We supply machine-tending cells and want a floor-mounted six-axis industrial robot arm of our own to load and unload machine tools.
The control cabinet is a separate product; this request covers the arm only.

1. Volume: 300 arms a year.
2. Payload: 12 kg including gripper, its centre up to 80 mm in front of the tool flange and 50 mm to the side.
3. Reach: 1,424 mm from the base's vertical axis to the wrist centre.
4. Travel from upright: base ±150°; shoulder 135° forward and 75° back; elbow 90° up and 70° down; forearm roll ±160°; wrist bend ±120°; tool ±320°.
5. Speed: at least 160°/s on the first three axes, 330°/s on the next two, 500°/s at the tool.
6. Repeatability: ±0.1 mm.
7. Mass: at most 180 kg. A workshop crane must lift the arm complete.
8. Floor: our pedestals are 320 mm square, with four M16 bolts on a 240 mm square. Connections may overhang the rear.
9. Tool face: ISO 9409-1-40-4-M6.
10. Supply: three-phase 220 V, 4.2 kW of motors in all. One electrical plug plus earth at the base. Two 6 mm air lines must be available on the forearm. No cable or hose may hang outside the arm.
11. Safety: every axis holds its position when power fails. The first three axes need solid end limits. The cabinet's zone monitor needs a two-channel signal that proves the base angle.
12. Surroundings: indoors, with dust and coolant splash.
13. Service: every motor can be changed in the cell without removing a gearbox. Axes can be set to zero again with simple gauges.

We have our own machining, sheet-metal, paint and assembly shops, and regular suppliers of forgings, mouldings, castings, extrusions, gears, heat treatment, drives and electrical parts.

**Design reasoning**

**What 12 kg at full stretch asks**

The links are 170 mm from J1 forward to J2, 600 mm to J3, then 175 mm up and 630 mm along to the wrist centre. Reach is 170 + 600 + √(175² + 630²) = 1,424 mm. The tool face is 125 mm further on.

The load's centre lies at most √(205² + 50²) = 211 mm from the wrist centre. With the arm level, the payload asks 118 N × 1.465 m = 173 N·m of J2. The links add about 305 N·m, an estimate to be checked by weighing. That makes 478 N·m, and J2 decides much of the design.

**Where the motors and cables go**

| Choice | Taken | Alternative, and why it loses |
|---|---|---|
| J1 motor | Beside the axis, 66 mm off, geared to a hollow reducer | On the axis, its 80 mm frame blocks the way of a 30 mm cable bundle |
| Lower arm | On one side of the shoulder | A fork round the shoulder must span about 316 mm, because the J2 motor is 201 mm long |
| J6 motor | In the wrist | In the elbow, its shaft must share a 22 mm bore with four lines |
| Forearm and elbow | Aluminium | In iron they weigh about 2.7 times as much; each extra kilogram at 1 m takes 10 N·m from J2's 17 N·m margin |

J2 and J3 have their motors in line with their reducers. J4 and J5 use belts, which leave J4's centre open for cables and place the J5 motor in the forearm, 180 mm behind the wrist.

**Six drives against their loads**

Rated torque is motor torque × ratio × efficiency, or the reducer's own limit if that is lower.

| Axis | Motor | Ratio | Holding load, N·m | Rated / peak, N·m |
|---|---|---|---|---|
| J1 | 1 kW | 110.6 | none from gravity | 281 / 844 |
| J2 | 2 kW | 125 | 478 | 495 / 1,237 |
| J3 | 750 W | 107.7 | about 181 | 205 / 612 |
| J4 | 200 W | 75 | about 27 | 33 / 98 |
| J5 | 150 W | 93.3 | about 27 | 29 / 56 |
| J6 | 100 W | 50 | 118 × 0.05 = 6 | 11 / 33 |

J1 to J3 take cycloidal reducers for their peak torque. J4 to J6 take strain wave units, which are light: the size 17 weighs about 0.7 kg. Each reducer's own bearing carries its link, helped at J5 by a ball bearing on the far side. Every motor has a spring-applied brake and an absolute encoder.

The lower arm is a hollow box, about 105 × 62 mm at the waist with 7 mm walls and a hatch window near mid-depth. About 300 N·m there, over a section modulus near 50,000 mm³, gives roughly 6 MPa. Even J2's peak torque gives only 25 MPa, against a yield point of about 250 MPa. Stiffness governs it, not strength.

**Letting one bearing place each joint**

The J1 centre gear needs a second support, but its ball bearing has 1 mm of axial room, so the reducer alone places the gear along the axis. At J5 the far-side bearing floats 1 mm each way on its journal. Diamond pins clock J1, J2, J3 and J6. They are relieved toward the axis, so pin and pilot do not fight.

The J4 motor plate swings about a post 36 mm from the belt's line. A 4 N·m driver in its square hole gives 4 / 0.036 = 111 N, or about 55 N in each span.

**Stopping a runaway axis**

J1 stops at ±173°, when a block under the turntable meets a horn in the base. The horn is soft S355. I estimate that it bends at 15 to 27 kN; it is then replaced, and the base is spared. J2 and J3 have cast lugs and polyurethane buffers 1.5° beyond their ranges.

Two dogs pass an inductive safety sensor at 1 mm; it is surely on within 3 mm. The stop block passes at 8 mm, where the sensor is surely off. Its two outputs let the cabinet check J1's encoder.

**Fourteen lines through five joints**

Twelve motor cables and two air tubes enter at the rear panel and rise through a 39 mm bore. They loop in the turret, where four branch off to J1 and J2. The other ten leave by a duct, go once round the lower arm's hub and return through a second duct at the elbow. Six lines pass J4. The J6 leads loop once in the forearm's cable bay.

J1 is the hardest on them: 172° over about 580 mm is 297° a metre, against the cables' 360°. The plug uses 73 of its 75 contacts.

**Castings for 300 a year**

Sand casting suits this volume and the cored shapes. It asks for draft (1.2° on most walls), 2.5 mm of stock on most machined faces, and openings that support the cores.

| Pieces | Material | Process |
|---|---|---|
| Base, turntable | Cast iron | Sand cast, machined |
| Turret, lower arm | Ductile iron | Cored sand casting, milled |
| Elbow housing, forearm, wrist body | Aluminium A356 | Cored sand casting, milled |
| Covers, ducts, connector box | Aluminium A356 | Sand cast, faced, drilled |
| Centre gear, pinion | 16MnCr5 | Turned, hobbed, case-hardened, ground |
| J4 ring, wrist nose, tool flange | Stainless 303 | Turned, drilled |
| J1 cable tube, wrist journal | Steel C45 | Turned |
| Turret stop, dogs; base stop | C45; S355 | Milled |
| Pulleys, lead tube, J6 motor flange | Aluminium 6061-T6 | Turned |
| J4 cable tube | Acetal | Turned |
| Panel, top plate, motor plates | Stainless 304 | Laser cut |
| Hatch, duct plates; base lid | 5052-H32; DC01 | Laser cut |
| Battery board | FR4 | Etched, placed |

Motors, reducers, bearings, belts, seals, buffers, connectors, fittings and screws are bought.

**Building it, and getting back in**

The base goes onto an open stand and takes the J1 reducer, tube and gear. Turntable, J1 motor and turret follow, then the J2 drive and the lower arm. The elbow is built aside and bolted on, followed by forearm and wrist. The rest of the harness is pulled in before the remaining covers close.

The J1 motor comes out under the dome. Its pinion passes through the seal, which stays in place. A new J4 belt needs the J5 and J6 plugs and the air tubes drawn back through the J4 tube. A 6 mm pin sets J1 and J5 to zero, and a 4 mm key sets the others. Each cycloidal reducer has a grease inlet and an outlet on opposite sides.

**Check against the brief**

1. Volume: met; the processes suit 300 a year.
2. Payload: to be tested. By the estimated link masses, J2 holds at 97% of its rating and J5 at about 93%, so the controller must lower accelerations with load and reach. If weighing puts J2 above 495 N·m, it needs a stronger reducer.
3. Reach: met, 1,424 mm.
4. Travel: met. J1 ±172°; J2 155° forward, 85° back; J3 105° up, 82° down; J4 ±180°; J5 ±135°; J6 ±360°.
5. Speed: to be tested. The ratios are chosen for 180, 180, 200, 375, 375 and 600°/s. At 330°/s and full moment, J4 and J5 each need 27 × 5.76 / 0.7 = 222 W, more than their motors' ratings. Expect that speed only in short moves or at part load. This need stays open: the mean torque over the tending cycle must be worked out. If it is too high, J4 and J5 need stronger motors, and the buyer must be asked for more than 4.2 kW.
6. Repeatability: to be tested. Tooth play of 0.16 mm at the J1 gears becomes 0.14 mm at full reach when a point is approached from both sides. That is ±0.07 of the ±0.1 mm allowed; the reducers' own play comes on top and must be added before release.
7. Mass: about 150 kg, an estimate to be confirmed on the scales. Three M10 eyebolt threads serve the crane; the lift is to be tested.
8. Floor: met. The foot is 282 mm square, with bolts on 240 mm.
9. Tool face: met, with four M6 on a 40 mm circle, a 50 mm spigot, a 25 mm recess and 6 mm pin holes.
10. Supply: met. The 220 V motors total 4.2 kW. The rear panel has one plug and an earth stud, the forearm two 6 mm air outlets, and all lines run inside.
11. Safety: brakes, stops and signal are provided; holding and stopping are to be tested. The blow on the J2 and J3 lugs must be worked out first. After a full-speed overrun of J2, turret, lug and reducer need inspection. J4 to J6 have software limits only.
12. Dust and splash: to be tested. The felt rings at the duct mouths are the weak spot: they soak up coolant, and rubber lip rings must replace them.
13. Service: missed for J6, whose motor comes out only after its gearbox. Before release the wrist body must get a rear opening with a sealed cover, through which the motor comes out while the gearbox stays, and its stiffness must be worked out again. A way out for the motor's leads must be worked out too: they are up to 5.5 mm thick, and behind the J5 axis only 4 mm lie between the motor's lead duct and the wall. The model still lacks this opening and its cover. The others meet it, with the arm propped, because each brake leaves with its motor. Slots and holes for the zero gauges are provided.

design.py (build123d, millimetres) builds the pieces and their assembly, and ends with product, the parts list, where each made piece names the folder of its shop programs. Its other words: bodies: what moves as one, the first standing still; joins: how the copies of a body hold; joints: a tree, each at 0 in the pose drawn; couples: gears, screws, belts and cables; cables: drawn only; order: each copy with the way it comes from, and how far; show: about six seconds of the product at work; stands: false if it is held, hung or bolted down; mounted: what a wall, door or bench holds; yearly: how many are made in a year; spec: the ratings, loads, sizes and flows of such a product; drives: what moves each axis; tools: tool points with their payload; unit: two parts of one bought reducer or screw. Part 1 of 5:

FILE: design.py
"""Six-axis industrial robot arm: 12 kg payload, 1424 mm reach.

Each link has a frame of its own, with x forward, y across and z up in the upright pose.
A casting is drawn as the foundry pours it (outside less room), and then machined.
"""

import math
from functools import cache
from typing import NamedTuple

from build123d import *


# Axes
SHOULDER_X, SHOULDER_Z = 170, 428  # J2 ahead of J1 and above the floor
ARM_LENGTH = 600  # J2 to J3
ELBOW_RISE = 175  # J3 to the J4 axis
FOREARM_LENGTH = 630  # J3 to the wrist centre
FLANGE_X = 125  # wrist centre to the tool face
LEAN, PITCH = 23.5, 18.5
J2 = (SHOULDER_X, SHOULDER_Z)
J1_RANGE, J2_RANGE, J3_RANGE = 172, (-85, 155), (-105, 82)  # from the upright pose
J1_OVERRUN, OVERRUN = 1, 1.5  # degrees from the end of a range to its stop

# Shop practice
DRAFT, STOCK, SPOT_STOCK, LEAD_IN = 1.2, 2.5, 2, 0.5
DIAMOND_LAND, DIAMOND_WAIST = 0.25, 0.7  # of a diamond pin's head, in diameters
PIN_COLLAR, PIN_COLLAR_SEAT = (6, 1.5), (6.5, 1.6)  # the collar of the J6 pin lies captive between tool flange and reducer
FIT, WIDE_FIT = 0.04, 0.3  # play on the diameter of a pilot and of the turret's wide one
PRESS, SLIP = 0.02, 0.02  # one ring of a ball bearing is tight, and the other floats
COVER_WALL, LABEL_R, LABEL_DEPTH, BLEND = 4, 47, 1, 3
THIN_SHEET, SHEET, PLATE = 1.52, 3.04, 4.76
# Metric threads: pitch, tap drill, clearance hole, head, key
THREAD = {3: (0.5, 2.5, 3.4, 5.5, 2.5), 4: (0.7, 3.3, 4.5, 7, 3), 5: (0.8, 4.2, 5.5, 8.5, 4), 6: (1, 5, 6.6, 10, 5),
          8: (1.25, 6.8, 9, 13, 6), 10: (1.5, 8.5, 11, 16, 8), 12: (1, 11, 12.5, 18, 10)}
SEAT_D = {4: 8, 5: 9.5, 6: 11, 8: 15, 10: 18, 16: 32}  # counterbores and spot faces
SUNK_HEAD = 2.24  # a countersunk head to ISO 10642, in diameters of its screw
BUFFER_D, BUFFER_HEIGHT, BUFFER_STUD = 18, 10, (6, 8)  # polyurethane stop buffers of J2 and J3
MARK_WIDTH, ZERO_PIN_D = 4, 6  # gauge key and gauge pin that set the axes to zero
WASHER_T, RING_RECESS = 1.6, 1.5  # washers M6 and M8 to ISO 7089; recess for a 2 mm O-ring between two faces

# Base
FOOT, FOOT_TOP, FOOT_SEAT, FOOT_RELIEF, FOOT_GAP, FOOT_PAD_R = 282, 19, 17, 5, 98, 131
FLOOR_BOLTS, FLOOR_BOLT_D = 240, 18.5  # square for four M16
FLOOR_PINS, FLOOR_PIN_D = [(85, 126), (-85, -126)], 12
DRUM_R, DRUM_BORE_R, DRUM_TOP, DRUM_BLEND = 140, 127, 170, 5
J1_SEAL, SEAL_LEAD = (220, 260, 15), 1.5  # between the drum and the turntable's hub
NECK_X, NECK_WIDTH, NECK_TOP, NECK_WALL, NECK_ROOF = -164, 190, 145, 11, 25
TUNNEL_WIDTH, SILL_TOP, SILL_X = 140, 28, (-152, -134)  # the sill at the tunnel's mouth backs the lower edge of the connector box
DECK_UNDER, DECK_SEAT, DECK_TOP = 49, 64, 69
DRAIN_R, DRAIN_ANGLE, DRAIN_Z, DRAIN_D, DRAIN_RING_D = 66, 60, 56, 8, 10  # way of the old grease out of the J1 reducer's foot
WELL_R, LID_R, LID_SEAT = 112, 126, 7  # opening under the deck and its lid
HORN_R, HORN_TOP = (138, 153.5), 162  # of the fixed J1 stop
HORN_ROOT, HORN_GAP, HORN_FILLET = 131, 13, 2.3  # a trench round the horn, filled with soft sealant, leaves it room to bend
STOP_FOOT_AT, STOP_FOOT, STOP_SEAT = (-147.5, 0), (19, 82, 28), 117  # its foot is let into the neck
STOP_RIB_WIDTH, STOP_RIB_Z = 88, 103  # under the stop, in the tunnel's roof
SENSOR_AT, SENSOR_LENGTH, SENSOR_TOP, SENSOR_SEAT, LOCK_NUT = (-150, 60), 45, 147, (25, 142.5), 4  # seat: diameter and height
EARTH_AT, EARTH_SEAT_D = (-98, -128), 12
BOX_WIDTH, BOX_HEIGHT, BOX_DEPTH, BOX_Z, BOX_WALL = 268, 132, 63, 80, 6
BOX_WINDOW = (120, 84)
PANEL_X = NECK_X - BOX_DEPTH
SOCKET_AT, SOCKET_CUTOUT, SOCKET_HOLES = (-30, 6), (35, 65), (32, 83)  # bulkhead housing, size 10B
AIR_INLETS, PANEL_EARTH = [(44, 6), (44, -23)], (12, 32)
LUG_T, LUG_OFFSET, LUG_BARREL = 0.8, 10.5, 12  # earth terminal
STUD_LOCK_NUT, STUD_NUT = 3, 5.2  # heights of the earth stud's nuts, M6 to ISO 4035 and ISO 4032
BOARD_AT, BOARD_SIZE, BOARD_T, BOARD_HOLES, BOARD_RISE = (-92, 0), (48, 84), 1.6, (38, 74), 10
BOARD_PLUG_Y, HOLDER_AT, CELL_D, CELL_LENGTH = 30, (92, 0), 14.5, 50.5

# J1 and turret
TABLE_R, TABLE_UNDER, TABLE_RIM, TABLE_TOP, TABLE_SPIGOT_R = 176, 172, 182, 185, 138
GEAR_ROOM_TOP, GEAR_Z, GEAR_WIDTH = 165, 146, 14
MODULE, GEAR_TEETH, PINION_TEETH, BACKLASH = 1.5, 68, 20, 0.08
J1_OFFSET = MODULE * (GEAR_TEETH + PINION_TEETH) / 2
PINION_Z, PINION_WIDTH, PINION_LENGTH = 144.5, 15.5, 37.5  # clamped against the shoulder of the motor's shaft
PINION_NECK_D, PINION_NECK_END = 25, 29  # the hob runs out between the teeth and the seal's track
GEAR_BEARING, GEAR_BORE, GEAR_PILOT, GEAR_RECESS = (55, 72, 9), 48, 54, 3.5  # bearing 6811
GEAR_FLOAT = 1  # over that bearing's outer ring, so that the reducer alone places the centre gear
J1_TUBE = (45, 39, 66, 5, 146)  # outside, bore, flange, its thickness, length
TUBE_RING_D, TUBE_RING_Z, RING_GROOVE = 42, 28, 2.7  # O-ring between the tube and the reducer
TUBE_SEAL, PINION_SEAL = (45, 58, 7), (36, 52, 7)  # the pinion's teeth pass through its seal
J1_RECESS = 3  # for the motor's pilot, over the pinion's seal
DOG_R, DOG_ANGLE, DOG_SPAN, DOG_STEM, DOG_BAR, DOG_HEIGHT = (156, 176), 127, 30, 11, 10, 24
STOP_X, STOP_WIDTH, STOP_HEIGHT = (139, 155, TABLE_R), 68, 22  # turret stop: tip and root of its nose, and its front
STOP_NOSE, STOP_WEB, STOP_PAD = 13, 9, (12, 12, 3)
STOP_STEP_X, STOP_FRONT_HEIGHT = 153, 17  # its front passes over the zone sensor, too high to switch it
STOP_SPIGOT_AT, STOP_SPIGOT_D, STOP_SPIGOT_HEIGHT = (153, 0), 22, 9.5
SKIRT_R, TURRET_WALL, SEAT_Z, SEAT_R, MOUTH_R = 158, 9, 324, 110, 96
LUG_WIDTH, LUG_TOP, LUG_REACH = 64, 222, 172
BARREL_R, BARREL_NEAR, BARREL_FAR = 96, -77, 46
J2_MOTOR_Y, J2_ROOM_R, J2_SEAL = -42, 70, (30, 45, 7)
SHOULDER_STOP_Y = 20
# The two stops of J2 are the ends of one rib round the barrel's rim: radius of its root, of each end, and of its back between them
RIB_ROOT_R, BACK_STOP_R, FORWARD_STOP_R, RIB_BACK_R = 90, 125, 118, 124
J2_BUFFER_R, J2_BUFFER_Y, LUG_BUFFER_R = 107, 58, 104
EYE_SEAT, EYE_BOSS_R, BARREL_EYE_Y = (26, 2), 16, -32  # spot faces for three M10 swivel eyebolts, and bosses under those in the bell
BELL_EYE_AT, BELL_EYE_TILT, BELL_EYE_PITCH = (-124, 0, 296), 33, 68  # on the rear of the bell's shoulder
DUCT_Y, DUCT_DEPTH, DUCT_RIM = 173, 47, 6.5
SHOULDER_DUCT = [(J2, 60), ((48, 262), 48), ((-44, 248), 48)]  # centres and radii, from the joint to the root
ELBOW_DUCT = [((0, 0), 55), ((98, 126), 48)]
PORT_R, PORT_BOSS_R = 24, 39
DOME_RIM_R, DOME_RIM, DOME_HEIGHT, DOME_SLOT = 101, 38, 62, 9.6
DIMPLE_R, DIMPLE_AT, DIMPLE_ANGLES = 21, 70, (-90, -135)
HOOD_R, HOOD_TAPER, HOOD_LENGTH, HOOD_TILT, HOOD_RIM, HOOD_FLANGE, HOOD_BLEND = 71, 3.7, 191, 16, 11, 5, 2
POCKET_AT, POCKET_R, POCKET_LENGTH, POCKET_STEP, TAB_END = 126, 32, 111, 104, 83

# Lower arm
ARM_HUB_Y, ARM_NEAR, ARM_PARTING, ARM_FAR, ARM_WALL = 48, 70, 84, 132, 7
ARM_HUB_R, ARM_HEAD_R, ARM_MOUTHS = 95, 66, ((58, 50), (52, 43))
ARM_REAR, ARM_FRONT = (-606, 328, 600), (-951, 290, 1050)  # centre and radius of each edge
ARM_LUG_R, ARM_LUG_ANGLES, ARM_LUG_ROOT = 114, (55, 95), ARM_NEAR + 4
HUB_RING_D, NIPPLE_SEAT_D, NIPPLE_WALL = 14, 18, 11  # grease inlet in the middle of each hub
HATCH_AT, HATCH_SIZE, HATCH_WINDOW = (43, 297), (128, 80), (100, 52)
ARM_CLIP_AT, ARM_CLIP_Y, ARM_PAD_AT, ARM_PAD = (HATCH_AT[0] - 12, HATCH_AT[1]), 118, (HATCH_AT[0] + 3, HATCH_AT[1]), (36, 20)
ELBOW_STOP_R, ELBOW_STOP_ANGLES, J3_BUFFER_Y = (81, 101), (-92, -79), 60  # lug under the elbow, about J3

# Elbow
ELBOW_R, ELBOW_HALF, ELBOW_WALL, ELBOW_FRONT, ELBOW_TOP, CHIN_Z = 76, 68, 6, 205, 244, 75
CHIN_ROWS = [(90, 76, 78, 0), (125, 74, 64, 80), (155, 72, 48, 112), (185, 69, 42, 116), (210, 60.5, 40, 116)]  # x, upper and lower radius, height of the lower
COLLAR_ROWS = [(181, 71, 45, 116), (191, 63.5, 41, 116), (212, 61, 40, 116)]  # the housing steps down to a short collar behind the ring
SEAM_TILT, THROAT, THROAT_TILT = 30, 67, 32
CAP_Y, CAP_R, CAP_END_R, CAP_HEIGHT = -69, 74.5, 62, 87
J3_MOTOR_Y, J3_ROOM_R, J3_SEAL = -12, 60, (25, 40, 7)
USER_BOSSES, USER_BOSS_D, USER_BOSS_TOP = (76, 134), 26, 249
BULKHEAD_X = 152
# The housing's two stop faces: radius, and distance behind the face; the rear one stands in a notch of the rear cover
THROAT_STOP, REAR_STOP = [(68, 0), (100, 0, 2), (96, 26), (68, 26)], [(70, 0), (101, 0, 2), (101, 11, 3), (70, 26)]
REAR_STOP_Y, REAR_STOP_END, NOTCH_GAP = 42, 23, 2
BACK_BASE, BACK_PEAK, BACK_START = (160.5, 77.5), (103, 40, 41, 68), -12  # arches of the rear cover
RING_X, RING_R, RING_WIDTH, RING_SPIGOT_D = 206, 60, 10, 48
J4_TUBE = (26, 22, 36, 2, 98)
J4_POST, J4_POST_R, J4_CENTRES, J4_PULLEY_X = 35, 36, 61.8, 130
J4_SWING, TENSION_SQUARE, BELT_WINDOW_AT, BELT_WINDOW_D = 2.5, 6.5, (26.5, -21), 10  # of the J4 motor's plate
BELT_PITCH, BELT_WIDTH, BELT_BACK, GROOVE, GROOVE_DEPTH = 5, 9, 1.7, 3.2, 2.1  # HTD 5M
PULLEY_WIDTH, PULLEY_FLANGE = 13, 2
PULLEY_RIM, J4_PULLEY_RIM = 3, 2  # of a flange over the teeth; that of the J4 pulley runs between the posts
J4_TEETH, J5_TEETH, MOTOR_TEETH = 36, 28, 24

# Forearm and wrist
NECK_START = RING_X + RING_WIDTH
NECK_ROWS = [(NECK_START - 4, 60, 60, 2), (260, 62, 60, 2.15), (305, 65, 59.5, 2.5), (350, 66, 56, 3.2), (400, 66, 54.5, 4.2), (450, 65, 54, 5),
             (500, 63, 54, 5)]
FORK_HALF, FORK_GAP, CROTCH_X, FOREARM_WALL, NECK_FLANGE = 70, 46, 505, 6, 14
SIDE_START, SIDE_R, EAR_R = 350, 52, 57
BAY_START, BAY_R, BAY_FLOOR = 354, 41, 58  # belt and cable bays
CROTCH_HOLE, NECK_SEAT_D, NECK_WASHER = 76, 78, (12, 1.6)
TOP_AT, TOP_SIZE, TOP_WINDOW, TOP_Z = 412, (140, 64), (112, 38), 56.5
AIR_OUTLETS = [(-38, -10), (-38, 10)]
NECK_CLIP_X, NECK_CLIP_Y, NECK_PAD = 372, -45, (20, 34)
BAY_CLIP_X, INLINE_D, INLINE_PITCH, INLINE_LENGTH = 500, 15, 26, 34  # the two M12 connectors of the J6 motor
J5_CENTRES, J5_PLATE, J5_PULLEY_Y = 180, (76, 76), 68.5
J5_HUB_D, J5_HUB_LENGTH = 16, 8.5  # sets the motor's pulley off from the shoulder of its shaft
CROWN_R, CROWN_HEIGHT, BOSS_R, BOSS_HEIGHT = 43, 19, 27, 21
WRIST_HALF, WRIST_HEIGHT, WRIST_REAR_R, WRIST_FRONT, WRIST_WALL = 44, 56, 68, 70, 6
WRIST_SEAT, WRIST_INNER, WRIST_BULKHEAD, J6_MOTOR_X = 31, 26, 33, 49
WRIST_BEARING, JOURNAL_PILOT, JOURNAL_FLANGE, JOURNAL_BORE = (35, 47, 7), 48, (70, 5), 28  # bearing 6807
JOURNAL_FLOAT, J6_SEAL, FLANGE_SEAL = 1, (14, 24, 6), (50, 58, 4)
# The J6 motor's leads are gripped in a tube that turns with the wrist: outside, bore, flange, its thickness, length
LEAD_TUBE, LEAD_WALL_Y, LEAD_BUSH_LENGTH = (26, 23, 45, 4, 18), 29, 14
LEAD_TUBE_Y = WRIST_HALF - WRIST_BEARING[2] - 2 * JOURNAL_FLOAT - LEAD_TUBE[3]  # its flange stays clear of the journal's tip by the float
LEAD_SEAT_D, LEAD_SQUEEZE = LEAD_TUBE[2] - 3 * PRESS, 1.2
NOSE_R, NOSE_FLANGE, NOSE_BODY, NOSE_END = 57, 9, (41, 98), (32.5, 110)
COLLAR_D, COLLAR_X, TOOL_SPIGOT, TOOL_RECESS, TOOL_PCD, TOOL_PIN = 62, 113, (50, 6), (25, 6), 40, (6, 10)  # ISO 9409-1-40-4-M6, with a second pin hole opposite


class Plug(NamedTuple):
    """A keyed plug with a latch."""
    name: str
    width: float
    height: float
    length: float
    grams: float


class Motor(NamedTuple):
    """An AC servo motor with brake and absolute encoder; its flange lies on z = 0 and its shaft points up.
    plug takes its power and brake leads, or is None if it has flying leads; aside is how far its encoder's socket lies off the middle."""
    name: str
    frame: float
    pilot: float
    pcd: float
    bolt: int
    flange: float
    stator: float
    brake: float
    encoder: tuple
    shaft: tuple
    plug: Plug
    torque: float
    grams: float
    aside: float = 4


class Reducer(NamedTuple):
    """A reducer; its output face lies on z = 0 and its input side is up. The output stands out by stand and is wide up to head;
    steps of the case are (diameter, z at the top)."""
    name: str
    ratio: float
    output: float
    stand: float
    head: float
    nose: tuple
    flange: tuple
    spigot: tuple
    core: float
    bore: float
    grams: float


# Drives
HEAVY_PLUG = Plug("power plug 2 x 3, 7.5 mm pitch, 34 A 600 V, keyed, with latch", 17, 24, 28, 22)
POWER_PLUG = Plug("power plug 2 x 3, 5.7 mm pitch, 23 A 600 V, keyed, with latch", 18.5, 13, 24, 12)
SMALL_PLUG = Plug("power plug 2 x 3, 4.2 mm pitch, 9 A 600 V, keyed, with latch", 14, 10, 20, 5)
ENCODER_PLUG = Plug("signal plug 2 x 4, 3 mm pitch, keyed, with latch", 13, 8.5, 16, 3)
J1_MOTOR = Motor("AC servo motor 80 mm 1 kW 220 V, 24 V brake, absolute encoder", 80, 70, 90, 6, 8, 78, 32, (50, 28), (16, 40), POWER_PLUG, 3.18, 3200)
J2_MOTOR = Motor("AC servo motor 100 mm 2 kW 220 V, 24 V brake, absolute encoder", 100, 95, 115, 8, 10, 128, 42, (70, 31), (19, 45), HEAVY_PLUG, 6.37, 6600, 8.5)
J3_MOTOR = Motor("AC servo motor 80 mm 750 W 220 V, 24 V brake, absolute encoder", 80, 70, 90, 6, 8, 68, 32, (50, 28), (16, 35), POWER_PLUG, 2.39, 2900)
J4_MOTOR = Motor("AC servo motor 60 mm 200 W 220 V, 24 V brake, absolute encoder", 60, 50, 70, 4, 7, 48, 28, (44, 22), (11, 26), SMALL_PLUG, 0.64, 1200)
J5_MOTOR = Motor("AC servo motor 40 mm 150 W 220 V, 24 V brake, absolute encoder", 40, 30, 46, 4, 5, 58, 30, (34, 20), (8, 25), SMALL_PLUG, 0.48, 760)
J6_MOTOR = Motor("AC servo motor 40 mm 100 W 220 V, 24 V brake, absolute encoder", 40, 30, 46, 4, 5, 46, 30, (34, 20), (8, 25), None, 0.32, 640)
PILOT_HEIGHT, SHAFT_SHOULDER = 2.5, 3  # above a motor's flange
J1_REDUCER = Reducer("hollow cycloidal reducer size 50C, 32.54:1", 32.54, 176, 8, 16, (184, 44), (222, 66), (182, 74), 150, 66, 14600)
J2_REDUCER = Reducer("cycloidal reducer size 170, 125:1", 125, 120, 5, 12, (140, 15), (170, 45), (140, 70), 108, 33, 11000)
J3_REDUCER = Reducer("cycloidal reducer size 25N, 107.66:1", 107.66, 94, 5, 11, (105, 13), (133, 33), (105, 62), 82, 27, 3800)
J4_REDUCER = Reducer("hollow strain wave reducer size 25, 50:1", 50, 74, 6, 21, (90, 28), (115, 38), (90, 52), 57, 42, 2070)
J5_REDUCER = Reducer("strain wave reducer size 17 with input shaft, 80:1", 80, 48, 4, 16, (63, 27), (79, 34), (48, 37), 38, 14, 720)
J6_REDUCER = J5_REDUCER._replace(name="strain wave reducer size 17, 50:1", ratio=50, grams=680)
J2_OUTPUT_Y, J3_OUTPUT_Y, J4_OUTPUT_X, J6_OUTPUT_X = ARM_HUB_Y + 3, ARM_NEAR + 3, RING_X + 2, 97


def ring(pcd, count, start=0.0, centre=(0, 0)):
    return [polar(pcd / 2, start + 360 * k / count, centre) for k in range(count)]


def polar(radius, angle, centre=(0, 0)):
    return (centre[0] + radius * math.cos(math.radians(angle)), centre[1] + radius * math.sin(math.radians(angle)))


def corners(width, height, centre=(0, 0)):
    return [(centre[0] + i * width / 2, centre[1] + k * height / 2) for i, k in ((1, 1), (-1, 1), (-1, -1), (1, -1))]


def above(z, at=(0, 0)):
    return Plane((*at, z), x_dir=(1, 0, 0), z_dir=(0, 0, 1))


def below(z, at=(0, 0)):
    return Plane((*at, z), x_dir=(1, 0, 0), z_dir=(0, 0, -1))


def near(y, at=(0, 0)):
    return Plane((at[0], y, at[1]), x_dir=(1, 0, 0), z_dir=(0, -1, 0))


def far(y, at=(0, 0)):
    return Plane((at[0], y, at[1]), x_dir=(1, 0, 0), z_dir=(0, 1, 0))


def ahead(x, at=(0, 0)):
    return Plane((x, *at), x_dir=(0, 1, 0), z_dir=(1, 0, 0))


def behind(x, at=(0, 0)):
    return Plane((x, *at), x_dir=(0, -1, 0), z_dir=(-1, 0, 0))


def flipped(spots):
    return [(u, -v) for u, v in spots]


class Bolts(NamedTuple):
    """A pattern of screws. face is the tapped face, looking toward the heads; grip is what lies under a head;
    wall is the thickness that is tapped right through, or 0 for blind holes."""
    face: Plane
    spots: list
    size: int
    length: float
    grip: float
    wall: float = 0

    @property
    def thread_depth(self):
        return self.wall or math.ceil(self.length - self.grip + 1.5 * THREAD[self.size][0])

    @property
    def drill_depth(self):
        return self.wall or self.thread_depth + math.ceil(2 * THREAD[self.size][0])

    def on(self, face):
        return self._replace(face=face)

    def places(self, rise=0.0):
        return [self.face.location * Pos(u, v, rise) for u, v in self.spots]


class Mark(NamedTuple):
    """A slot for the gauge key, in face; it runs at angle from the radius start to end."""
    face: Plane
    angle: float
    start: float
    end: float
    depth: float

    def on(self, face):
        return self._replace(face=face)


def buffer_seat(centre, angle, side, radius, root, y):
    """The thread for a buffer in the flank of a cast lug. The flank runs at angle through centre, looks to that side of it,
    and is drafted from the height root toward y."""
    (x, z), (u, w), up = polar(radius, angle, centre), polar(1, angle + 90 * side), math.copysign(1, y - root)
    lean, back = math.radians(DRAFT), abs(y - root) * math.tan(math.radians(DRAFT))
    face = Plane((x - back * u, y, z - back * w), x_dir=(w, 0, -u), z_dir=(u * math.cos(lean), up * math.sin(lean), w * math.cos(lean)))
    return Bolts(face, [(0, 0)], *BUFFER_STUD, 0)


def motor_bolts(motor, face, length, wall=0):
    return Bolts(face, ring(motor.pcd, 2 if motor.frame < 50 else 4, 45), motor.bolt, length, motor.flange, wall)


# Where covers and plates lie in their links
BOX_PLACE, PANEL_PLACE = behind(NECK_X, (0, BOX_Z)), behind(PANEL_X, (0, BOX_Z))
HOOD_PLACE = Plane(near(BARREL_NEAR, J2).location * Rot(0, 0, -HOOD_TILT))
SEAM = Plane((polar(ELBOW_R, 180 - SEAM_TILT)[0], 0, polar(ELBOW_R, 180 - SEAM_TILT)[1]),
             x_dir=(math.sin(math.radians(SEAM_TILT)), 0, math.cos(math.radians(SEAM_TILT))),
             z_dir=(-math.cos(math.radians(SEAM_TILT)), 0, math.sin(math.radians(SEAM_TILT))))
HATCH_PLACE = Plane(near(ARM_NEAR - 1, HATCH_AT).location * Rot(0, 0, 90))
J3, J4, J5 = (0, ARM_LENGTH), (0, ELBOW_RISE), (FOREARM_LENGTH, 0)
J5_MOTOR_AT = (FOREARM_LENGTH - J5_CENTRES, 0)
J2_SEAT, J3_SEAT, J4_SEAT = J2_OUTPUT_Y - J2_REDUCER.flange[1], J3_OUTPUT_Y - J3_REDUCER.flange[1], J4_OUTPUT_X - J4_REDUCER.flange[1]
J1_SEAT = DECK_SEAT + J1_REDUCER.flange[1]

# Screws of the base
LID_BOLTS = Bolts(below(LID_SEAT), ring(238, 4), 4, 8, THIN_SHEET)
J1_CARRIER_BOLTS = Bolts(below(DECK_SEAT), ring(132, 9), 10, 35, DECK_SEAT - DECK_UNDER)
J1_TUBE_BOLTS = Bolts(below(DECK_UNDER), ring(56, 3), 4, 12, J1_TUBE[3])
EARTH_BOLT = Bolts(above(FOOT_SEAT), [EARTH_AT], 4, 8, 0.8)
BASE_STOP_BOLTS = Bolts(above(STOP_SEAT, STOP_FOOT_AT), [(0, 31), (0, -31)], 8, 30, 17, STOP_SEAT - STOP_RIB_Z)
DRAIN_AT, DRAIN_LENGTH = polar(DRAIN_R, DRAIN_ANGLE), DRUM_R - DRAIN_R + DRAIN_D / 2
J1_DRAIN = Bolts(Plane(Rot(0, 0, DRAIN_ANGLE) * ahead(DRUM_R - 1, (0, DRAIN_Z)).location), [(0, 0)], 10, 10, 0)
BOX_BOLTS = Bolts(BOX_PLACE, corners(164, 104), 6, 20, 9)
PANEL_BOLTS = Bolts(PANEL_PLACE, corners(252, 118) + corners(92, 118) + [(126, 0), (-126, 0)], 4, 12, PLATE)
SOCKET_BOLTS = Bolts(PANEL_PLACE.offset(PLATE), corners(*SOCKET_HOLES, SOCKET_AT), 4, 8, 3.5, PLATE)
BOARD_BOLTS = Bolts(BOX_PLACE.offset(9), corners(*BOARD_HOLES, BOARD_AT), 3, 20, BOARD_RISE + BOARD_T, 9)
HOLDER_BOLTS = Bolts(BOX_PLACE.offset(9), [(HOLDER_AT[0], v) for v in (-36, 36)], 3, 8, 2, 9)
# Screws of the turret
J1_CASE_BOLTS = Bolts(above(J1_SEAT), ring(202, 12)[1:], 8, 60, TABLE_TOP - 9 - J1_SEAT)
GEAR_BOLTS = Bolts(above(GEAR_Z), ring(73, 6), 5, 14, GEAR_WIDTH - 5.5, 6)
J1_MOTOR_BOLTS = motor_bolts(J1_MOTOR, above(TABLE_TOP, (J1_OFFSET, 0)), 20)
J1_PLUGS = Bolts(above(TABLE_TOP), [(-40, 66)], 8, 10, 0, TABLE_TOP - GEAR_ROOM_TOP)  # lets the air out at the first filling
J1_NIPPLE = J1_PLUGS._replace(spots=flipped(J1_PLUGS.spots), length=5.5)
TURRET_BOLTS = Bolts(below(TABLE_RIM), corners(46, 322) + [polar(148.5, s * (DOG_ANGLE + a)) for s in (1, -1) for a in (-7, 7)],
                     8, 25, TABLE_RIM - TABLE_UNDER)
DOG_SPOTS = [polar(166.5, a) for a in (-8.5, 8.5)]
DOG_BOLTS = Bolts(above(TABLE_UNDER), [polar(166.5, s * DOG_ANGLE + a) for s in (1, -1) for a in (-8.5, 8.5)],
                  8, 20, TABLE_RIM - TABLE_UNDER + WASHER_T, DOG_BAR)
STOP_BOLTS = Bolts(TURRET_BOLTS.face, [(164, 23), (164, -23)], 8, 35, TURRET_BOLTS.grip + STOP_FRONT_HEIGHT - 8.5)
DOME_BOLTS = Bolts(above(SEAT_Z), ring(204, 8)[1:], 5, 20, 10)
J2_CASE_BOLTS = Bolts(far(J2_SEAT, J2), ring(156, 12, 15), 8, 45, J2_REDUCER.flange[1] - J2_REDUCER.nose[1])
J2_MOTOR_BOLTS = motor_bolts(J2_MOTOR, Plane(near(J2_MOTOR_Y, J2).location * Rot(0, 0, 180 - HOOD_TILT)), 20)
J2_PLUGS = Bolts(J2_MOTOR_BOLTS.face, ring(114, 2), 8, 10, 0, 20)  # grease outlets
HOOD_BOLTS = Bolts(HOOD_PLACE, [polar(77, 90 + a) for a in (0, 60, 120, -60, -120)] + [(38, -102), (-38, -102), (0, -164)], 4, 12, HOOD_FLANGE)
SHOULDER_PORT_BOLTS = Bolts(far(DUCT_Y, SHOULDER_DUCT[-1][0]), ring(63, 4, 45), 5, 16, PLATE)
# The robot is lifted by three eyebolts in the turret, with the lower arm 50 degrees back and the forearm upright
BARREL_EYE = Bolts(above(SHOULDER_Z + BARREL_R - 1 - EYE_SEAT[1], (SHOULDER_X, BARREL_EYE_Y)), [(0, 0)], 10, 15, 0)
BELL_EYES = BARREL_EYE._replace(face=Plane(Pos(*BELL_EYE_AT) * Rot(0, -BELL_EYE_TILT, 0)), spots=ring(BELL_EYE_PITCH, 2, 90), wall=BARREL_EYE.length)
EYE_PLACES = BARREL_EYE.places() + BELL_EYES.places()
# Screws of the lower arm
J2_CARRIER_BOLTS = Bolts(far(J2_OUTPUT_Y), ring(76, 9, 90), 10, 40, 21)
J3_CARRIER_BOLTS = Bolts(far(J3_OUTPUT_Y, J3), ring(64, 9, 90), 8, 25, 11)
HUB_FACES = [near(J2_OUTPUT_Y), near(J3_OUTPUT_Y, J3)]
HUB_NIPPLES = [J1_NIPPLE._replace(face=b.face.offset(NIPPLE_WALL), spots=[(0, 0)], wall=NIPPLE_WALL) for b in (J2_CARRIER_BOLTS, J3_CARRIER_BOLTS)]
HATCH_BOLTS = Bolts(HATCH_PLACE, corners(48, 68) + [(58, 0), (-58, 0)], 4, 8, THIN_SHEET, ARM_WALL + 1)
# Screws of the elbow
J3_CASE_BOLTS = Bolts(far(J3_SEAT), ring(119, 12, 15), 6, 35, J3_REDUCER.flange[1] - J3_REDUCER.nose[1])
J3_MOTOR_BOLTS = motor_bolts(J3_MOTOR, near(J3_MOTOR_Y), 20)
J3_PLUGS = Bolts(near(J3_MOTOR_Y), ring(92, 2), 6, 8, 0, 21)  # grease outlets
CAP_BOLTS = Bolts(near(CAP_Y), ring(134, 6, 30), 4, 45, 35)
BACK_BOLTS = Bolts(SEAM, [(10, 0), *corners(84, 124, (99, 0)), (222, 0)], 4, 16, 9)
USER_HOLES = Bolts(above(USER_BOSS_TOP), [(x, 0) for x in USER_BOSSES], 8, 10, 0)
ELBOW_PORT_BOLTS = SHOULDER_PORT_BOLTS.on(far(DUCT_Y, ELBOW_DUCT[-1][0]))
J4_CASE_BOLTS = Bolts(ahead(J4_SEAT, J4), ring(103, 8, 22.5), 5, 20, J4_REDUCER.flange[1] - J4_REDUCER.nose[1])
J4_PLATE_X = J4_OUTPUT_X - J4_REDUCER.spigot[1] - J4_POST - PLATE
J4_POSTS = Bolts(behind(J4_OUTPUT_X - J4_REDUCER.spigot[1], J4), [polar(J4_POST_R, a) for a in (0, 90, 180)], 5, 8, 0)
J4_PLATE_BOLTS = Bolts(J4_POSTS.face.offset(J4_POST), J4_POSTS.spots, 5, 12, PLATE)
J4_MOTOR_BOLTS = motor_bolts(J4_MOTOR, behind(J4_PLATE_X, (0, ELBOW_RISE - J4_CENTRES)), 12, PLATE)
# Screws of the forearm and wrist
J4_OUTPUT_BOLTS = Bolts(ahead(J4_OUTPUT_X), ring(62, 8, 22.5), 6, 35, NECK_START + NECK_FLANGE - J4_OUTPUT_X + NECK_WASHER[1])
SIDE_SPOTS = [(-323, 0), (51, 0), (5, 51), (5, -51)] + [(x, z) for x in (-245, -162, -79) for z in (46.5, -46.5)]
SIDE_BOLTS = [Bolts(face, SIDE_SPOTS, 4, 12, 4) for face in (near(-FORK_HALF, J5), far(FORK_HALF, J5))]
TOP_BOLTS = Bolts(above(TOP_Z, (TOP_AT, 0)), corners(124, 50) + [(0, 25), (0, -25)], 4, 8, SHEET, 12)
J5_CASE_BOLTS = Bolts(near(-BAY_FLOOR, J5), ring(71, 6), 4, 16, J5_REDUCER.flange[1] - J5_REDUCER.nose[1], BAY_FLOOR - FORK_GAP)
J5_PLATE_BOLTS = Bolts(near(-BAY_FLOOR, J5_MOTOR_AT), corners(58, 62), 4, 12, PLATE, 12)
J5_MOTOR_BOLTS = motor_bolts(J5_MOTOR, far(-BAY_FLOOR, J5_MOTOR_AT), 10, PLATE)
JOURNAL_BOLTS = Bolts(far(BAY_FLOOR, J5), ring(59, 4, 45), 4, 16, JOURNAL_FLANGE[1], BAY_FLOOR - FORK_GAP)
J5_OUTPUT_BOLTS = Bolts(far(-WRIST_SEAT), ring(29, 6), 5, 12, WRIST_SEAT - WRIST_INNER)
J6_CASE_BOLTS = Bolts(ahead(J6_MOTOR_X), ring(71, 6, 30), 4, 30, WRIST_FRONT - J6_MOTOR_X)
J6_MOTOR_BOLTS = motor_bolts(J6_MOTOR, behind(J6_MOTOR_X), 12, 11)
NOSE_BOLTS = Bolts(ahead(WRIST_FRONT), corners(46, 86), 5, 20, NOSE_FLANGE)
J6_OUTPUT_BOLTS = Bolts(ahead(J6_OUTPUT_X), [polar(19, a + b) for a in (90, 270) for b in (-14, 14)], 4, 30, 23)
TOOL_HOLES = Bolts(ahead(FLANGE_X), ring(TOOL_PCD, 4, 45), 6, 11, 0)
PINION_BOLT = Bolts(below(TABLE_TOP - J1_MOTOR.shaft[1], (J1_OFFSET, 0)), [(0, 0)], 5, 12, 2)
J2_INPUT_BOLT = Bolts(far(J2_MOTOR_Y + J2_MOTOR.shaft[1], J2), [(0, 0)], 5, 35, 25)
J3_INPUT_BOLT = Bolts(far(J3_MOTOR_Y + J3_MOTOR.shaft[1]), [(0, 0)], 5, 35, 25)
J6_INPUT_BOLT = Bolts(ahead(J6_MOTOR_X + J6_MOTOR.shaft[1]), [(0, 0)], 3, 10, 4)
SENSOR_HOLE = Bolts(above(SENSOR_SEAT[1]), [SENSOR_AT], 12, 0, 0, NECK_ROOF)
# Clips of the harness, each as wide as what it holds: inner radius, height of the middle, and the screw's distance from it
HARNESS_Y, CLIP_T, CLIP_WIDTH, TABLE_CLIP_AT = 200, 1.5, 14, (-106, 22)
TABLE_CLIP, HARNESS_CLIP, NECK_CLIP = (15, 18, 22), (11, HARNESS_Y - DUCT_Y - PLATE, 26), (6.5, 16, 14)
BUSH_R, BUSH_RISE, BUSH_LENGTH = 14.8, 14, 25  # the bush in the J1 tube
TABLE_CLIP_BOLT = Bolts(above(TABLE_TOP, TABLE_CLIP_AT), [(TABLE_CLIP[2], 0)], 4, 8, CLIP_T)
ARM_CLIP_BOLT = Bolts(near(ARM_CLIP_Y, ARM_CLIP_AT), [(HARNESS_CLIP[2], 0)], 4, 6, CLIP_T)
NECK_CLIP_BOLT = Bolts(far(NECK_CLIP_Y, (NECK_CLIP_X, 0)), [(0, NECK_CLIP[2])], 4, 10, CLIP_T, BAY_FLOOR + NECK_CLIP_Y)
BAY_CLIP_BOLT = Bolts(far(BAY_FLOOR, (BAY_CLIP_X, 0)), [(0, 0)], 4, 6, CLIP_T)
# Dowels that clock the links: size, length, and the part that stands above the face
J1_DOWEL = Bolts(J1_CARRIER_BOLTS.face, [polar(66, 20)], 8, 20, 10)
TURRET_DOWEL = Bolts(TURRET_BOLTS.face, [polar(148.5, 160)], 8, 20, 9)
J2_DOWEL = Bolts(J2_CARRIER_BOLTS.face, [(0, 18)], 8, 20, 10)
J3_DOWEL = Bolts(J3_CARRIER_BOLTS.face, [(0, 15)], 6, 16, 8)
J4_DOWEL = Bolts(J4_OUTPUT_BOLTS.face, [(31, 0)], 6, 24, 16)
J5_DOWEL = Bolts(J5_OUTPUT_BOLTS.face, [polar(18, 30)], 4, 10, 4.5)
J6_DOWEL = Bolts(J6_OUTPUT_BOLTS.face, [(17, 0)], 4, 10, 5)
# These are pressed into their links on the bench, where an anvil reaches; their seats are reamed tight
TURRET_DOWEL_SEAT, J4_DOWEL_SEAT, J5_DOWEL_SEAT, J6_DOWEL_SEAT = (pin._replace(size=pin.size - PRESS) for pin in (TURRET_DOWEL, J4_DOWEL, J5_DOWEL, J6_DOWEL))
# Where the axes are set to zero, with the arm upright and the forearm level. A gauge pin goes through both links of J1 and of J5,
# and a gauge key lies in two slots across J2, J3, J4 and J6
J1_ZERO = Bolts(above(NECK_TOP), [(-157, -55)], ZERO_PIN_D, 9, 0)
J5_ZERO = Bolts(near(-WRIST_HALF), [polar(49, 30)], ZERO_PIN_D, 5, 0)
SKIRT_MARK = Mark(below(TABLE_RIM), 180, SKIRT_R, SKIRT_R + 4, 10)
J2_MARKS = Mark(far(BARREL_FAR, J2), -80, BARREL_R - 2, BARREL_R + 3, 6), Mark(near(ARM_HUB_Y), 80, ARM_HUB_R - 3, ARM_HUB_R + 5, 4)
J3_MARKS = Mark(far(ELBOW_HALF), 52, ELBOW_R - 2, ELBOW_R + 3, 5), Mark(near(ARM_NEAR, J3), -52, ELBOW_R - 2, ELBOW_R + 8, 2)
J4_MARKS = Mark(ahead(ELBOW_FRONT, J4), -90, RING_R + 3, RING_R + 12, 2), Mark(above(RING_WIDTH), -90, RING_R - 1, RING_R + 3, RING_WIDTH + 0.5)
J6_MARKS = (Mark(above(NOSE_END[1] - WRIST_FRONT), 0, NOSE_END[0] + 1, NOSE_END[0] + 4, 8),
            Mark(above(0), 0, COLLAR_D / 2 + 0.5, COLLAR_D / 2 + 4, FLANGE_X - COLLAR_X + 0.5))
# Directions of the flanks that meet the stops of J2 and J3, and the buffers between them
FORWARD_STOP_ANGLE, BACK_STOP_ANGLE = ARM_LUG_ANGLES[0] - J2_RANGE[1] - OVERRUN, ARM_LUG_ANGLES[1] - J2_RANGE[0] + OVERRUN
REAR_STOP_ANGLE, THROAT_STOP_ANGLE = ELBOW_STOP_ANGLES[0] + J3_RANGE[0] - OVERRUN, ELBOW_STOP_ANGLES[1] + J3_RANGE[1] + OVERRUN
J2_STOP_GAP = BUFFER_HEIGHT - (ARM_LUG_ROOT - SHOULDER_STOP_Y) * math.tan(math.radians(DRAFT))  # between the roots of the drafted flanks
J2_BUFFER = buffer_seat(polar(J2_STOP_GAP, FORWARD_STOP_ANGLE - 90, J2), FORWARD_STOP_ANGLE, 1, J2_BUFFER_R, SHOULDER_STOP_Y, J2_BUFFER_Y)
LUG_BUFFER = buffer_seat((0, 0), ARM_LUG_ANGLES[1], 1, LUG_BUFFER_R, ARM_LUG_ROOT, J2_BUFFER_Y)
J3_BUFFERS = [buffer_seat(J3, angle, side, sum(ELBOW_STOP_R) / 2, ARM_NEAR + 2, J3_BUFFER_Y) for angle, side in zip(ELBOW_STOP_ANGLES, (-1, 1))]


# Features that many pieces share

def turned(profile):
    """A solid about z from (radius, z) corners; a third number rounds that corner."""
    with BuildPart() as part:
        with BuildSketch(Plane.XZ):
            add(outline(profile))
        revolve(axis=Axis.Z)
    return part.part


def outline(points):
    """A face from (u, v) corners; a third number rounds that corner."""
    with BuildSketch() as sketch:
        with BuildLine():
            Polyline([p[:2] for p in points], close=True)
        make_face()
        for u, v, radius in (p for p in points if len(p) > 2):
            fillet(sketch.vertices().sort_by_distance((u, v, 0))[0], radius)
    return upward(sketch.sketch)


def upward(sketch):
    face = sketch.faces()[0]
    return face if face.normal_at().Z > 0 else -face


def disc(radius, at=(0, 0)):
    return Face(Wire.make_circle(radius, above(0, at)))


def oblong(width, height, radius, at=(0, 0)):
    return outline([(*p, radius) for p in corners(width, height, at)])


def chain(circles, grow=0.0, knee=40):
    """The outline that runs round circles (centre, radius), one after another."""
    with BuildSketch() as sketch:
        for (a, ra), (b, rb) in zip(circles, circles[1:]):
            way = math.degrees(math.atan2(b[1] - a[1], b[0] - a[0]))
            turn = math.degrees(math.acos((ra - rb) / math.dist(a, b)))
            with BuildLine():
                first = ThreePointArc(*(polar(ra + grow, way + t, a) for t in (turn, 180, -turn)))
                second = ThreePointArc(*(polar(rb + grow, way + t, b) for t in (-turn, 0, turn)))
                Line(first @ 1, second @ 0)
                Line(second @ 1, first @ 0)
            make_face()
        for corner in kinks(sketch.sketch):
            fillet(sketch.vertices().sort_by_distance(corner)[0], knee - grow)
    return upward(sketch.sketch)


def kinks(sketch):
    """The corners of an outline at which its direction jumps."""
    edges = sketch.faces()[0].outer_wire().order_edges()
    return [a @ 1 for a, b in zip(edges, edges[1:] + edges[:1]) if (a % 1).dot(b % 0) < 0.999]


def drawn(face, plane, height, draft=DRAFT, edge=0.0):
    """face stands on plane and narrows by the draft; edge rounds its top. A negative height goes the other way."""
    solid = Solid.extrude_taper(face, (0, 0, abs(height)), draft) if draft else Solid.extrude(face, (0, 0, abs(height)))
    if edge:
        solid = solid.fillet(edge, solid.faces().sort_by(Axis.Z)[-1].edges())
    return (solid if height > 0 else solid.mirror(Plane.XY)).moved(plane.location)


def parted(face, plane, up, down, draft=DRAFT, edges=(0.0, 0.0)):
    """face is drawn both ways from the parting plane."""
    return drawn(face, plane, up, draft, edges[0]).fuse(drawn(face, plane, -down, draft, edges[1]))


def rod(plane, radius, start, end, at=(0, 0)):
    return Solid.make_cylinder(radius, abs(end - start), Plane(plane.location * Pos(*at, min(start, end))))


def cut(*tools):
    add(list(tools), mode=Mode.SUBTRACT)


def hollow(outside, room):
    add(outside)
    cut(room)


def sink(plane, face, clear=30):
    """Mills a flat: all of face that stands up to clear above plane is taken away."""
    cut(drawn(face, plane, clear, 0))


def bore(plane, diameter, depth, lead=LEAD_IN, at=(0, 0)):
    """A seat that goes in from plane, with a lead-in chamfer."""
    r = diameter / 2
    mouth = [(r, -lead), (r + lead, 0)] if lead else [(r, 0)]
    cut(turned([(0, -depth), (r, -depth), *mouth, (0, 0)]).moved(plane.location * Pos(*at)))


def tap(*patterns):
    """Tapped holes; blind ones end in the drill's point."""
    holes = []
    for bolts in patterns:
        r, core = bolts.size / 2, THREAD[bolts.size][1] / 2
        end = [(0, -bolts.wall - 1), (r, -bolts.wall - 1)] if bolts.wall else [
            (0, -bolts.drill_depth - 0.6 * core), (core, -bolts.drill_depth), (core, -bolts.thread_depth), (r, -bolts.thread_depth)]
        hole = turned([*end, (r, 0), (0, 0)])
        holes += [hole.moved(place) for place in bolts.places()]
    cut(*holes)


def drill(bolts, counterbore=0.0, clear=0.0):
    """Clearance holes through the grip, with a counterbore that reaches clear above the seat of the head."""
    r = THREAD[bolts.size][2] / 2
    head = [(counterbore / 2, bolts.grip), (counterbore / 2, bolts.grip + clear), (0, bolts.grip + clear)] if counterbore else [(0, bolts.grip)]
    hole = turned([(0, -0.5), (r, -0.5), (r, bolts.grip), *head])
    cut(*(hole.moved(place) for place in bolts.places()))


def ream(dowel, through=0.0):
    """A dowel's hole: right through what lies above its face, or blind below it."""
    r, depth = dowel.size / 2, dowel.length - dowel.grip + 1
    hole = rod(Plane.XY, r, -0.5, through) if through else turned([(0, -depth - 1 - 0.6 * (r - 0.1)), (r - 0.1, -depth - 1), (r - 0.1, -depth), (r, -depth),
                                                                   (r, 0), (0, 0)])
    cut(*(hole.moved(place) for place in dowel.places()))


def ring_recess(plane, bore_d):
    """For an O-ring round a grease way, between two faces."""
    bore(plane, bore_d + 4, RING_RECESS, 0)


def notch(mark):
    ends = [(polar(radius, mark.angle), MARK_WIDTH / 2) for radius in (mark.start, mark.end)]
    sink(mark.face.offset(-mark.depth), chain(ends), mark.depth + 1)


def abutment(points, angle, side, centre=(0, 0)):
    """Side view of a stop whose face lies a buffer's height to that side of the ray at angle."""
    return outline([(r, side * (BUFFER_HEIGHT + back), *radius) for r, back, *radius in points[::side]]).moved(Pos(*centre) * Rot(0, 0, angle))


def finished(part):
    return Part(part.part.solids())


# Base

def base_outside():
    parting = above(FOOT_RELIEF)
    with BuildPart() as casting:
        add(drawn(oblong(FOOT, FOOT, 3), parting, FOOT_TOP - FOOT_RELIEF))
        with BuildSketch(mode=Mode.PRIVATE) as drum:
            Circle(DRUM_R)
            add(oblong(100, NECK_WIDTH + 5, 12, (NECK_X + 50 - 2 * STOCK, 0)))
            fillet([v for v in drum.vertices() if v.X > NECK_X + 20 and abs(v.Y) > 50], 20)
        add(drawn(upward(drum.sketch), parting, NECK_TOP - FOOT_RELIEF))
        add(drawn(disc(DRUM_R - 0.5), parting, DRUM_TOP + STOCK - FOOT_RELIEF))
        # The drum blends into the foot
        root, top = DRUM_R - 0.4, FOOT_TOP + 2 * DRUM_BLEND
        blend = turned([(DRUM_BORE_R, FOOT_TOP - 2), (root + 8, FOOT_TOP - 2), (root + 8, FOOT_TOP), (root, FOOT_TOP, DRUM_BLEND),
                        (root - 0.6, top), (DRUM_BORE_R, top)])
        add(blend & drawn(oblong(FOOT, FOOT, 3), parting, top))
        with BuildSketch(mode=Mode.PRIVATE) as pads:
            with GridLocations((FOOT + FOOT_GAP) / 2 - 1, (FOOT + FOOT_GAP) / 2 - 1, 2, 2):
                Rectangle((FOOT - FOOT_GAP) / 2 - 1, (FOOT - FOOT_GAP) / 2 - 1)
            Circle(FOOT_PAD_R, mode=Mode.SUBTRACT)
            fillet(pads.vertices(), 3)
        add([drawn(upward(pad), parting, -FOOT_RELIEF - STOCK, 2) for pad in pads.faces()])
    return casting.part

def base_room():
    """The gear room over the deck, the cable well under it, and the tunnel to the connector box."""
    floor, roof = FOOT_RELIEF + NECK_WALL, NECK_TOP - NECK_ROOF
    with BuildPart() as room:
        add(turned([(0, -20), (WELL_R - 2, -20), (WELL_R, FOOT_RELIEF), (WELL_R, 20, 4), (DRUM_BORE_R - 2, 28, 6),
                    (DRUM_BORE_R - 2, DECK_UNDER - SPOT_STOCK, 6), (20, DECK_UNDER - SPOT_STOCK), (20, DECK_TOP),
                    (DRUM_BORE_R - 2, DECK_TOP, 8), (DRUM_BORE_R, DRUM_TOP + STOCK), (DRUM_BORE_R - 2, DRUM_TOP + 25), (0, DRUM_TOP + 25)]))
        with BuildPart():
            half = [(TUNNEL_WIDTH / 2, floor, 14), (TUNNEL_WIDTH / 2, roof, 8), (STOP_RIB_WIDTH / 2 + 6, roof, 8), (STOP_RIB_WIDTH / 2, STOP_RIB_Z, 5)]
            add(drawn(outline(half + [(-u, v, radius) for u, v, radius in reversed(half)]), behind(-60), 130, 0))
            cut(drawn(outline([(-200, floor - 1), (SILL_X[1], floor - 1), (SILL_X[0], SILL_TOP), (-200, SILL_TOP)]), near(100), 200, 0))
            cut(drawn(outline([(-96, DECK_TOP + 1), (-82, DECK_UNDER - 3), (-82, 0), (0, 0), (0, DRUM_TOP), (-96, DRUM_TOP)]), near(100), 200, 0))
    return room.part


def stop_foot(play=0.0):
    return oblong(STOP_FOOT[0] - play, STOP_FOOT[1] - play, 7)


def make_base():
    with BuildPart() as base:
        add(base_outside())
        cut(base_room())
        split(bisect_by=above(0))
        split(bisect_by=above(DRUM_TOP), keep=Keep.BOTTOM)
        split(bisect_by=ahead(NECK_X))
        # Underside: seats of the lid, the cable tube and the reducer's bolts
        sink(below(LID_SEAT), disc(LID_R + 1))
        sink(below(DECK_UNDER), disc(J1_TUBE[2] / 2 + 1), 5)
        bore(below(DECK_UNDER), J1_TUBE[0], 25)
        drill(J1_CARRIER_BOLTS, SEAT_D[10], 5)
        # Top: seats of the seal and the stop, pilot of the reducer, floor bolts with their spot faces, pins, earth screw and zone sensor
        bore(above(DRUM_TOP), J1_SEAL[1], J1_SEAL[2], 1)
        sink(BASE_STOP_BOLTS.face, stop_foot(), NECK_TOP - STOP_SEAT + 1)
        bore(above(DECK_TOP), J1_REDUCER.output, DECK_TOP - DECK_SEAT)
        for at in corners(FLOOR_BOLTS, FLOOR_BOLTS):
            cut(rod(Plane.XY, FLOOR_BOLT_D / 2, -1, FOOT_TOP, at), rod(above(FOOT_SEAT), SEAT_D[16] / 2, 0, 5, at))
        cut(*(rod(Plane.XY, FLOOR_PIN_D / 2, -1, FOOT_TOP + 1, at) for at in FLOOR_PINS))
        cut(rod(EARTH_BOLT.face, EARTH_SEAT_D / 2, 0, 5, EARTH_AT))
        cut(rod(SENSOR_HOLE.face, SENSOR_SEAT[0] / 2, 0, 5, SENSOR_AT))
        # The grease drain goes down from the reducer's foot, and along the deck to a plug in the drum
        ring_recess(above(DECK_SEAT, DRAIN_AT), DRAIN_RING_D)
        bore(above(DECK_SEAT, DRAIN_AT), DRAIN_D, DECK_SEAT - DRAIN_Z, 0)
        core = THREAD[J1_DRAIN.size][1] / 2
        cut(turned([(0, -DRAIN_LENGTH - 0.6 * core), (core, -DRAIN_LENGTH), (core, 0), (0, 0)]).moved(J1_DRAIN.face.location))
        tap(LID_BOLTS, J1_TUBE_BOLTS, EARTH_BOLT, BASE_STOP_BOLTS, BOX_BOLTS, SENSOR_HOLE, J1_DRAIN)
        ream(J1_DOWEL, 18)
        ream(J1_ZERO)
    return finished(base)


def box_casting():
    """Outside and room of the connector box, which lies on its back: z points to the rear of the robot."""
    with BuildPart() as room:
        with BuildSketch(mode=Mode.PRIVATE) as pocket:
            RectangleRounded(BOX_WIDTH - 2 * BOX_WALL, BOX_HEIGHT - 2 * BOX_WALL, 3)
            with Locations(*PANEL_BOLTS.spots):
                Circle(6, mode=Mode.SUBTRACT)
            fillet([pocket.vertices().sort_by_distance(k)[0] for k in kinks(pocket.sketch)], 4)
        add(drawn(upward(pocket.sketch), above(BOX_DEPTH + STOCK), BOX_BOLTS.grip + SPOT_STOCK - BOX_DEPTH - STOCK, 1.5))
        add(drawn(oblong(*BOX_WINDOW, 12), above(BOX_BOLTS.grip + 3), -28, 2))
    return drawn(oblong(BOX_WIDTH, BOX_HEIGHT, 4), above(BOX_DEPTH + STOCK), -BOX_DEPTH - 2 * STOCK), room.part


BOX_SEATS, HOLDER_SEAT = [(BOX_BOLTS.spots, 12), (BOARD_BOLTS.spots, 9)], (40, 88, 8, HOLDER_AT)  # spot faces on its floor


def make_connector_box():
    with BuildPart() as box:
        hollow(*box_casting())
        split(bisect_by=above(0))
        split(bisect_by=above(BOX_DEPTH), keep=Keep.BOTTOM)
        floor = above(BOX_BOLTS.grip)
        cut(*(rod(floor, d / 2, 0, 5, at) for spots, d in BOX_SEATS for at in spots))
        sink(floor, oblong(*HOLDER_SEAT), 5)
        drill(BOX_BOLTS.on(Plane.XY))
        tap(PANEL_BOLTS.on(above(BOX_DEPTH)), BOARD_BOLTS.on(floor), HOLDER_BOLTS.on(floor))
    return finished(box)


# Turret

def table_outside():
    """The turntable: the black ring under the skirt, and the gear case in its middle."""
    hub, room = J1_SEAL[0] / 2, J1_REDUCER.spigot[0] / 2
    return turned([(21, GEAR_ROOM_TOP - STOCK), (room - STOCK - 1, GEAR_ROOM_TOP - STOCK, 3), (room - STOCK, J1_SEAT - STOCK),
                   (hub + STOCK - 1, J1_SEAT - STOCK),
                   (hub + STOCK, TABLE_UNDER - STOCK, 3), (TABLE_R + STOCK - 0.5, TABLE_UNDER - STOCK), (TABLE_R + STOCK, TABLE_TOP + STOCK),
                   (20, TABLE_TOP + STOCK)])


def table_profile():
    hub, room, spigot = J1_SEAL[0] / 2, J1_REDUCER.spigot[0] / 2, TABLE_SPIGOT_R - WIDE_FIT / 2
    seat, seal, shoulder = (GEAR_BEARING[1] + SLIP) / 2, TUBE_SEAL[1] / 2, GEAR_ROOM_TOP + GEAR_BEARING[2] + GEAR_FLOAT
    return [(seat, GEAR_ROOM_TOP + LEAD_IN), (seat + LEAD_IN, GEAR_ROOM_TOP), (room, GEAR_ROOM_TOP), (room, J1_SEAT + 1), (room + 1, J1_SEAT),
            (hub - SEAL_LEAD, J1_SEAT), (hub, J1_SEAT + SEAL_LEAD), (hub, TABLE_UNDER), (TABLE_R - LEAD_IN, TABLE_UNDER),
            (TABLE_R, TABLE_UNDER + LEAD_IN), (TABLE_R, TABLE_RIM - LEAD_IN), (TABLE_R - LEAD_IN, TABLE_RIM),
            (spigot, TABLE_RIM), (spigot, TABLE_TOP - LEAD_IN), (spigot - LEAD_IN, TABLE_TOP), (24, TABLE_TOP), (24, TABLE_TOP - 2), (seal, TABLE_TOP - 2),
            (seal, shoulder + 1), (seat - 2.5, shoulder + 1), (seat - 2.5, shoulder), (seat, shoulder)]


def make_turntable():
    with BuildPart() as table:
        add(turned(table_profile()))
        motor_seat(J1_MOTOR_BOLTS.face, J1_MOTOR, PINION_SEAL, TABLE_TOP - GEAR_ROOM_TOP, J1_RECESS)
        drill(J1_CASE_BOLTS, SEAT_D[8], 10)
        drill(TURRET_BOLTS)
        drill(DOG_BOLTS)
        drill(STOP_BOLTS)
        bore(above(TABLE_RIM, STOP_SPIGOT_AT), STOP_SPIGOT_D, TABLE_RIM - TABLE_UNDER + 1, 0)
        tap(J1_MOTOR_BOLTS, J1_PLUGS, J1_NIPPLE, TABLE_CLIP_BOLT)
        ream(TURRET_DOWEL, 11)
        ream(J1_ZERO, TABLE_TOP - NECK_TOP)
    return finished(table)


def keyhole(grow=0.0):
    """Outline of the shoulder cover: round the motor, with the cable pocket below it."""
    with BuildSketch() as sketch:
        Circle(HOOD_R + grow)
        add(chain([((0, 0), POCKET_R), ((0, -POCKET_AT), POCKET_R)], grow))
        fillet([sketch.vertices().sort_by_distance(k)[0] for k in kinks(sketch.sketch)], 30 - grow)
    return upward(sketch.sketch)


def on_shoulder(face):
    return face.moved(Pos(*J2) * Rot(0, 0, -HOOD_TILT))


def bell_profile(wall=0.0):
    return [(SKIRT_R - wall, 282 - 0.55 * wall, 46 - wall), (116 - 0.8 * wall, 309 - 0.65 * wall, 20 + wall)]


def column():
    """Side view of the column that joins the bell to the shoulder barrel."""
    return outline([(70, 232), (146, 232), polar(BARREL_R - 3, -33, J2), J2, (100, 372), (70, 300)])


def shoulder_stop():
    """Side view of the rib whose ends stop the lower arm."""
    def end(angle, side, radius):
        return polar(radius, angle, polar(J2_STOP_GAP, angle + 90 * side, J2))

    knees = (BACK_STOP_ANGLE + 24, FORWARD_STOP_ANGLE - 24)
    blend = [polar(BARREL_R - 2, BACK_STOP_ANGLE, J2), (*end(BACK_STOP_ANGLE, 1, BARREL_R - 1.5), 5)]
    return outline([*blend, (*end(BACK_STOP_ANGLE, 1, BACK_STOP_R), 4), *((*polar(RIB_BACK_R, a, J2), 60) for a in knees),
                    (*end(FORWARD_STOP_ANGLE, -1, FORWARD_STOP_R), 4), end(FORWARD_STOP_ANGLE, -1, RIB_ROOT_R),
                    *(polar(RIB_ROOT_R, a, J2) for a in reversed(knees))])


def turret_outside():
    raw = TABLE_RIM - STOCK - 3.5
    with BuildPart() as casting:
        add(turned([(0, raw), (SKIRT_R, raw), *bell_profile(), (SEAT_R - 0.6, SEAT_Z + STOCK), (0, SEAT_Z + STOCK)]))
        # Lugs for the screws from the turntable
        add(parted(outline([(-LUG_WIDTH / 2 - 3.5, raw - 5), (LUG_WIDTH / 2 + 3.5, raw - 5), (LUG_WIDTH / 2 + 3.5, LUG_TOP + 3.5, 9),
                            (-LUG_WIDTH / 2 - 3.5, LUG_TOP + 3.5, 9)]),
                   near(0), LUG_REACH, LUG_REACH, edges=(3, 3)))
        fillet([edge for edge in casting.edges(Select.NEW) if edge.center().Z > raw + 1], BLEND)
        add(parted(outline([(140, raw - 5), (LUG_REACH, raw - 5), (LUG_REACH, 262), (140, 262)]), near(0), LUG_WIDTH / 2 + 2, LUG_WIDTH / 2 + 2, edges=(5, 5)))
        # Column, barrel, and the pad under the shoulder cover
        add(parted(column(), near(0), -BARREL_NEAR - 4, BARREL_FAR - 4, edges=(8, 8)))
        add(parted(disc(BARREL_R, J2), near(0), -BARREL_NEAR - 1.5, BARREL_FAR + STOCK, edges=(6, 0)))
        add(drawn(on_shoulder(keyhole(HOOD_RIM + 3.5)), near(0), STOCK - BARREL_NEAR))
        add(drawn(on_shoulder(keyhole(HOOD_RIM + 3.5)), near(0), -20))
        # Stops for the lug of the lower arm
        add(drawn(shoulder_stop(), near(SHOULDER_STOP_Y), SHOULDER_STOP_Y - ARM_NEAR + 3))
        # Port for the harness
        add(drawn(disc(PORT_BOSS_R + 3.5, SHOULDER_DUCT[-1][0]), near(0), -DUCT_Y - STOCK))
        # The bottom has stock with draft
        for side in (1, -1):
            split(bisect_by=Plane((0, 0, raw), z_dir=(0, side * math.sin(math.radians(DRAFT)), math.cos(math.radians(DRAFT)))))
    return casting.part
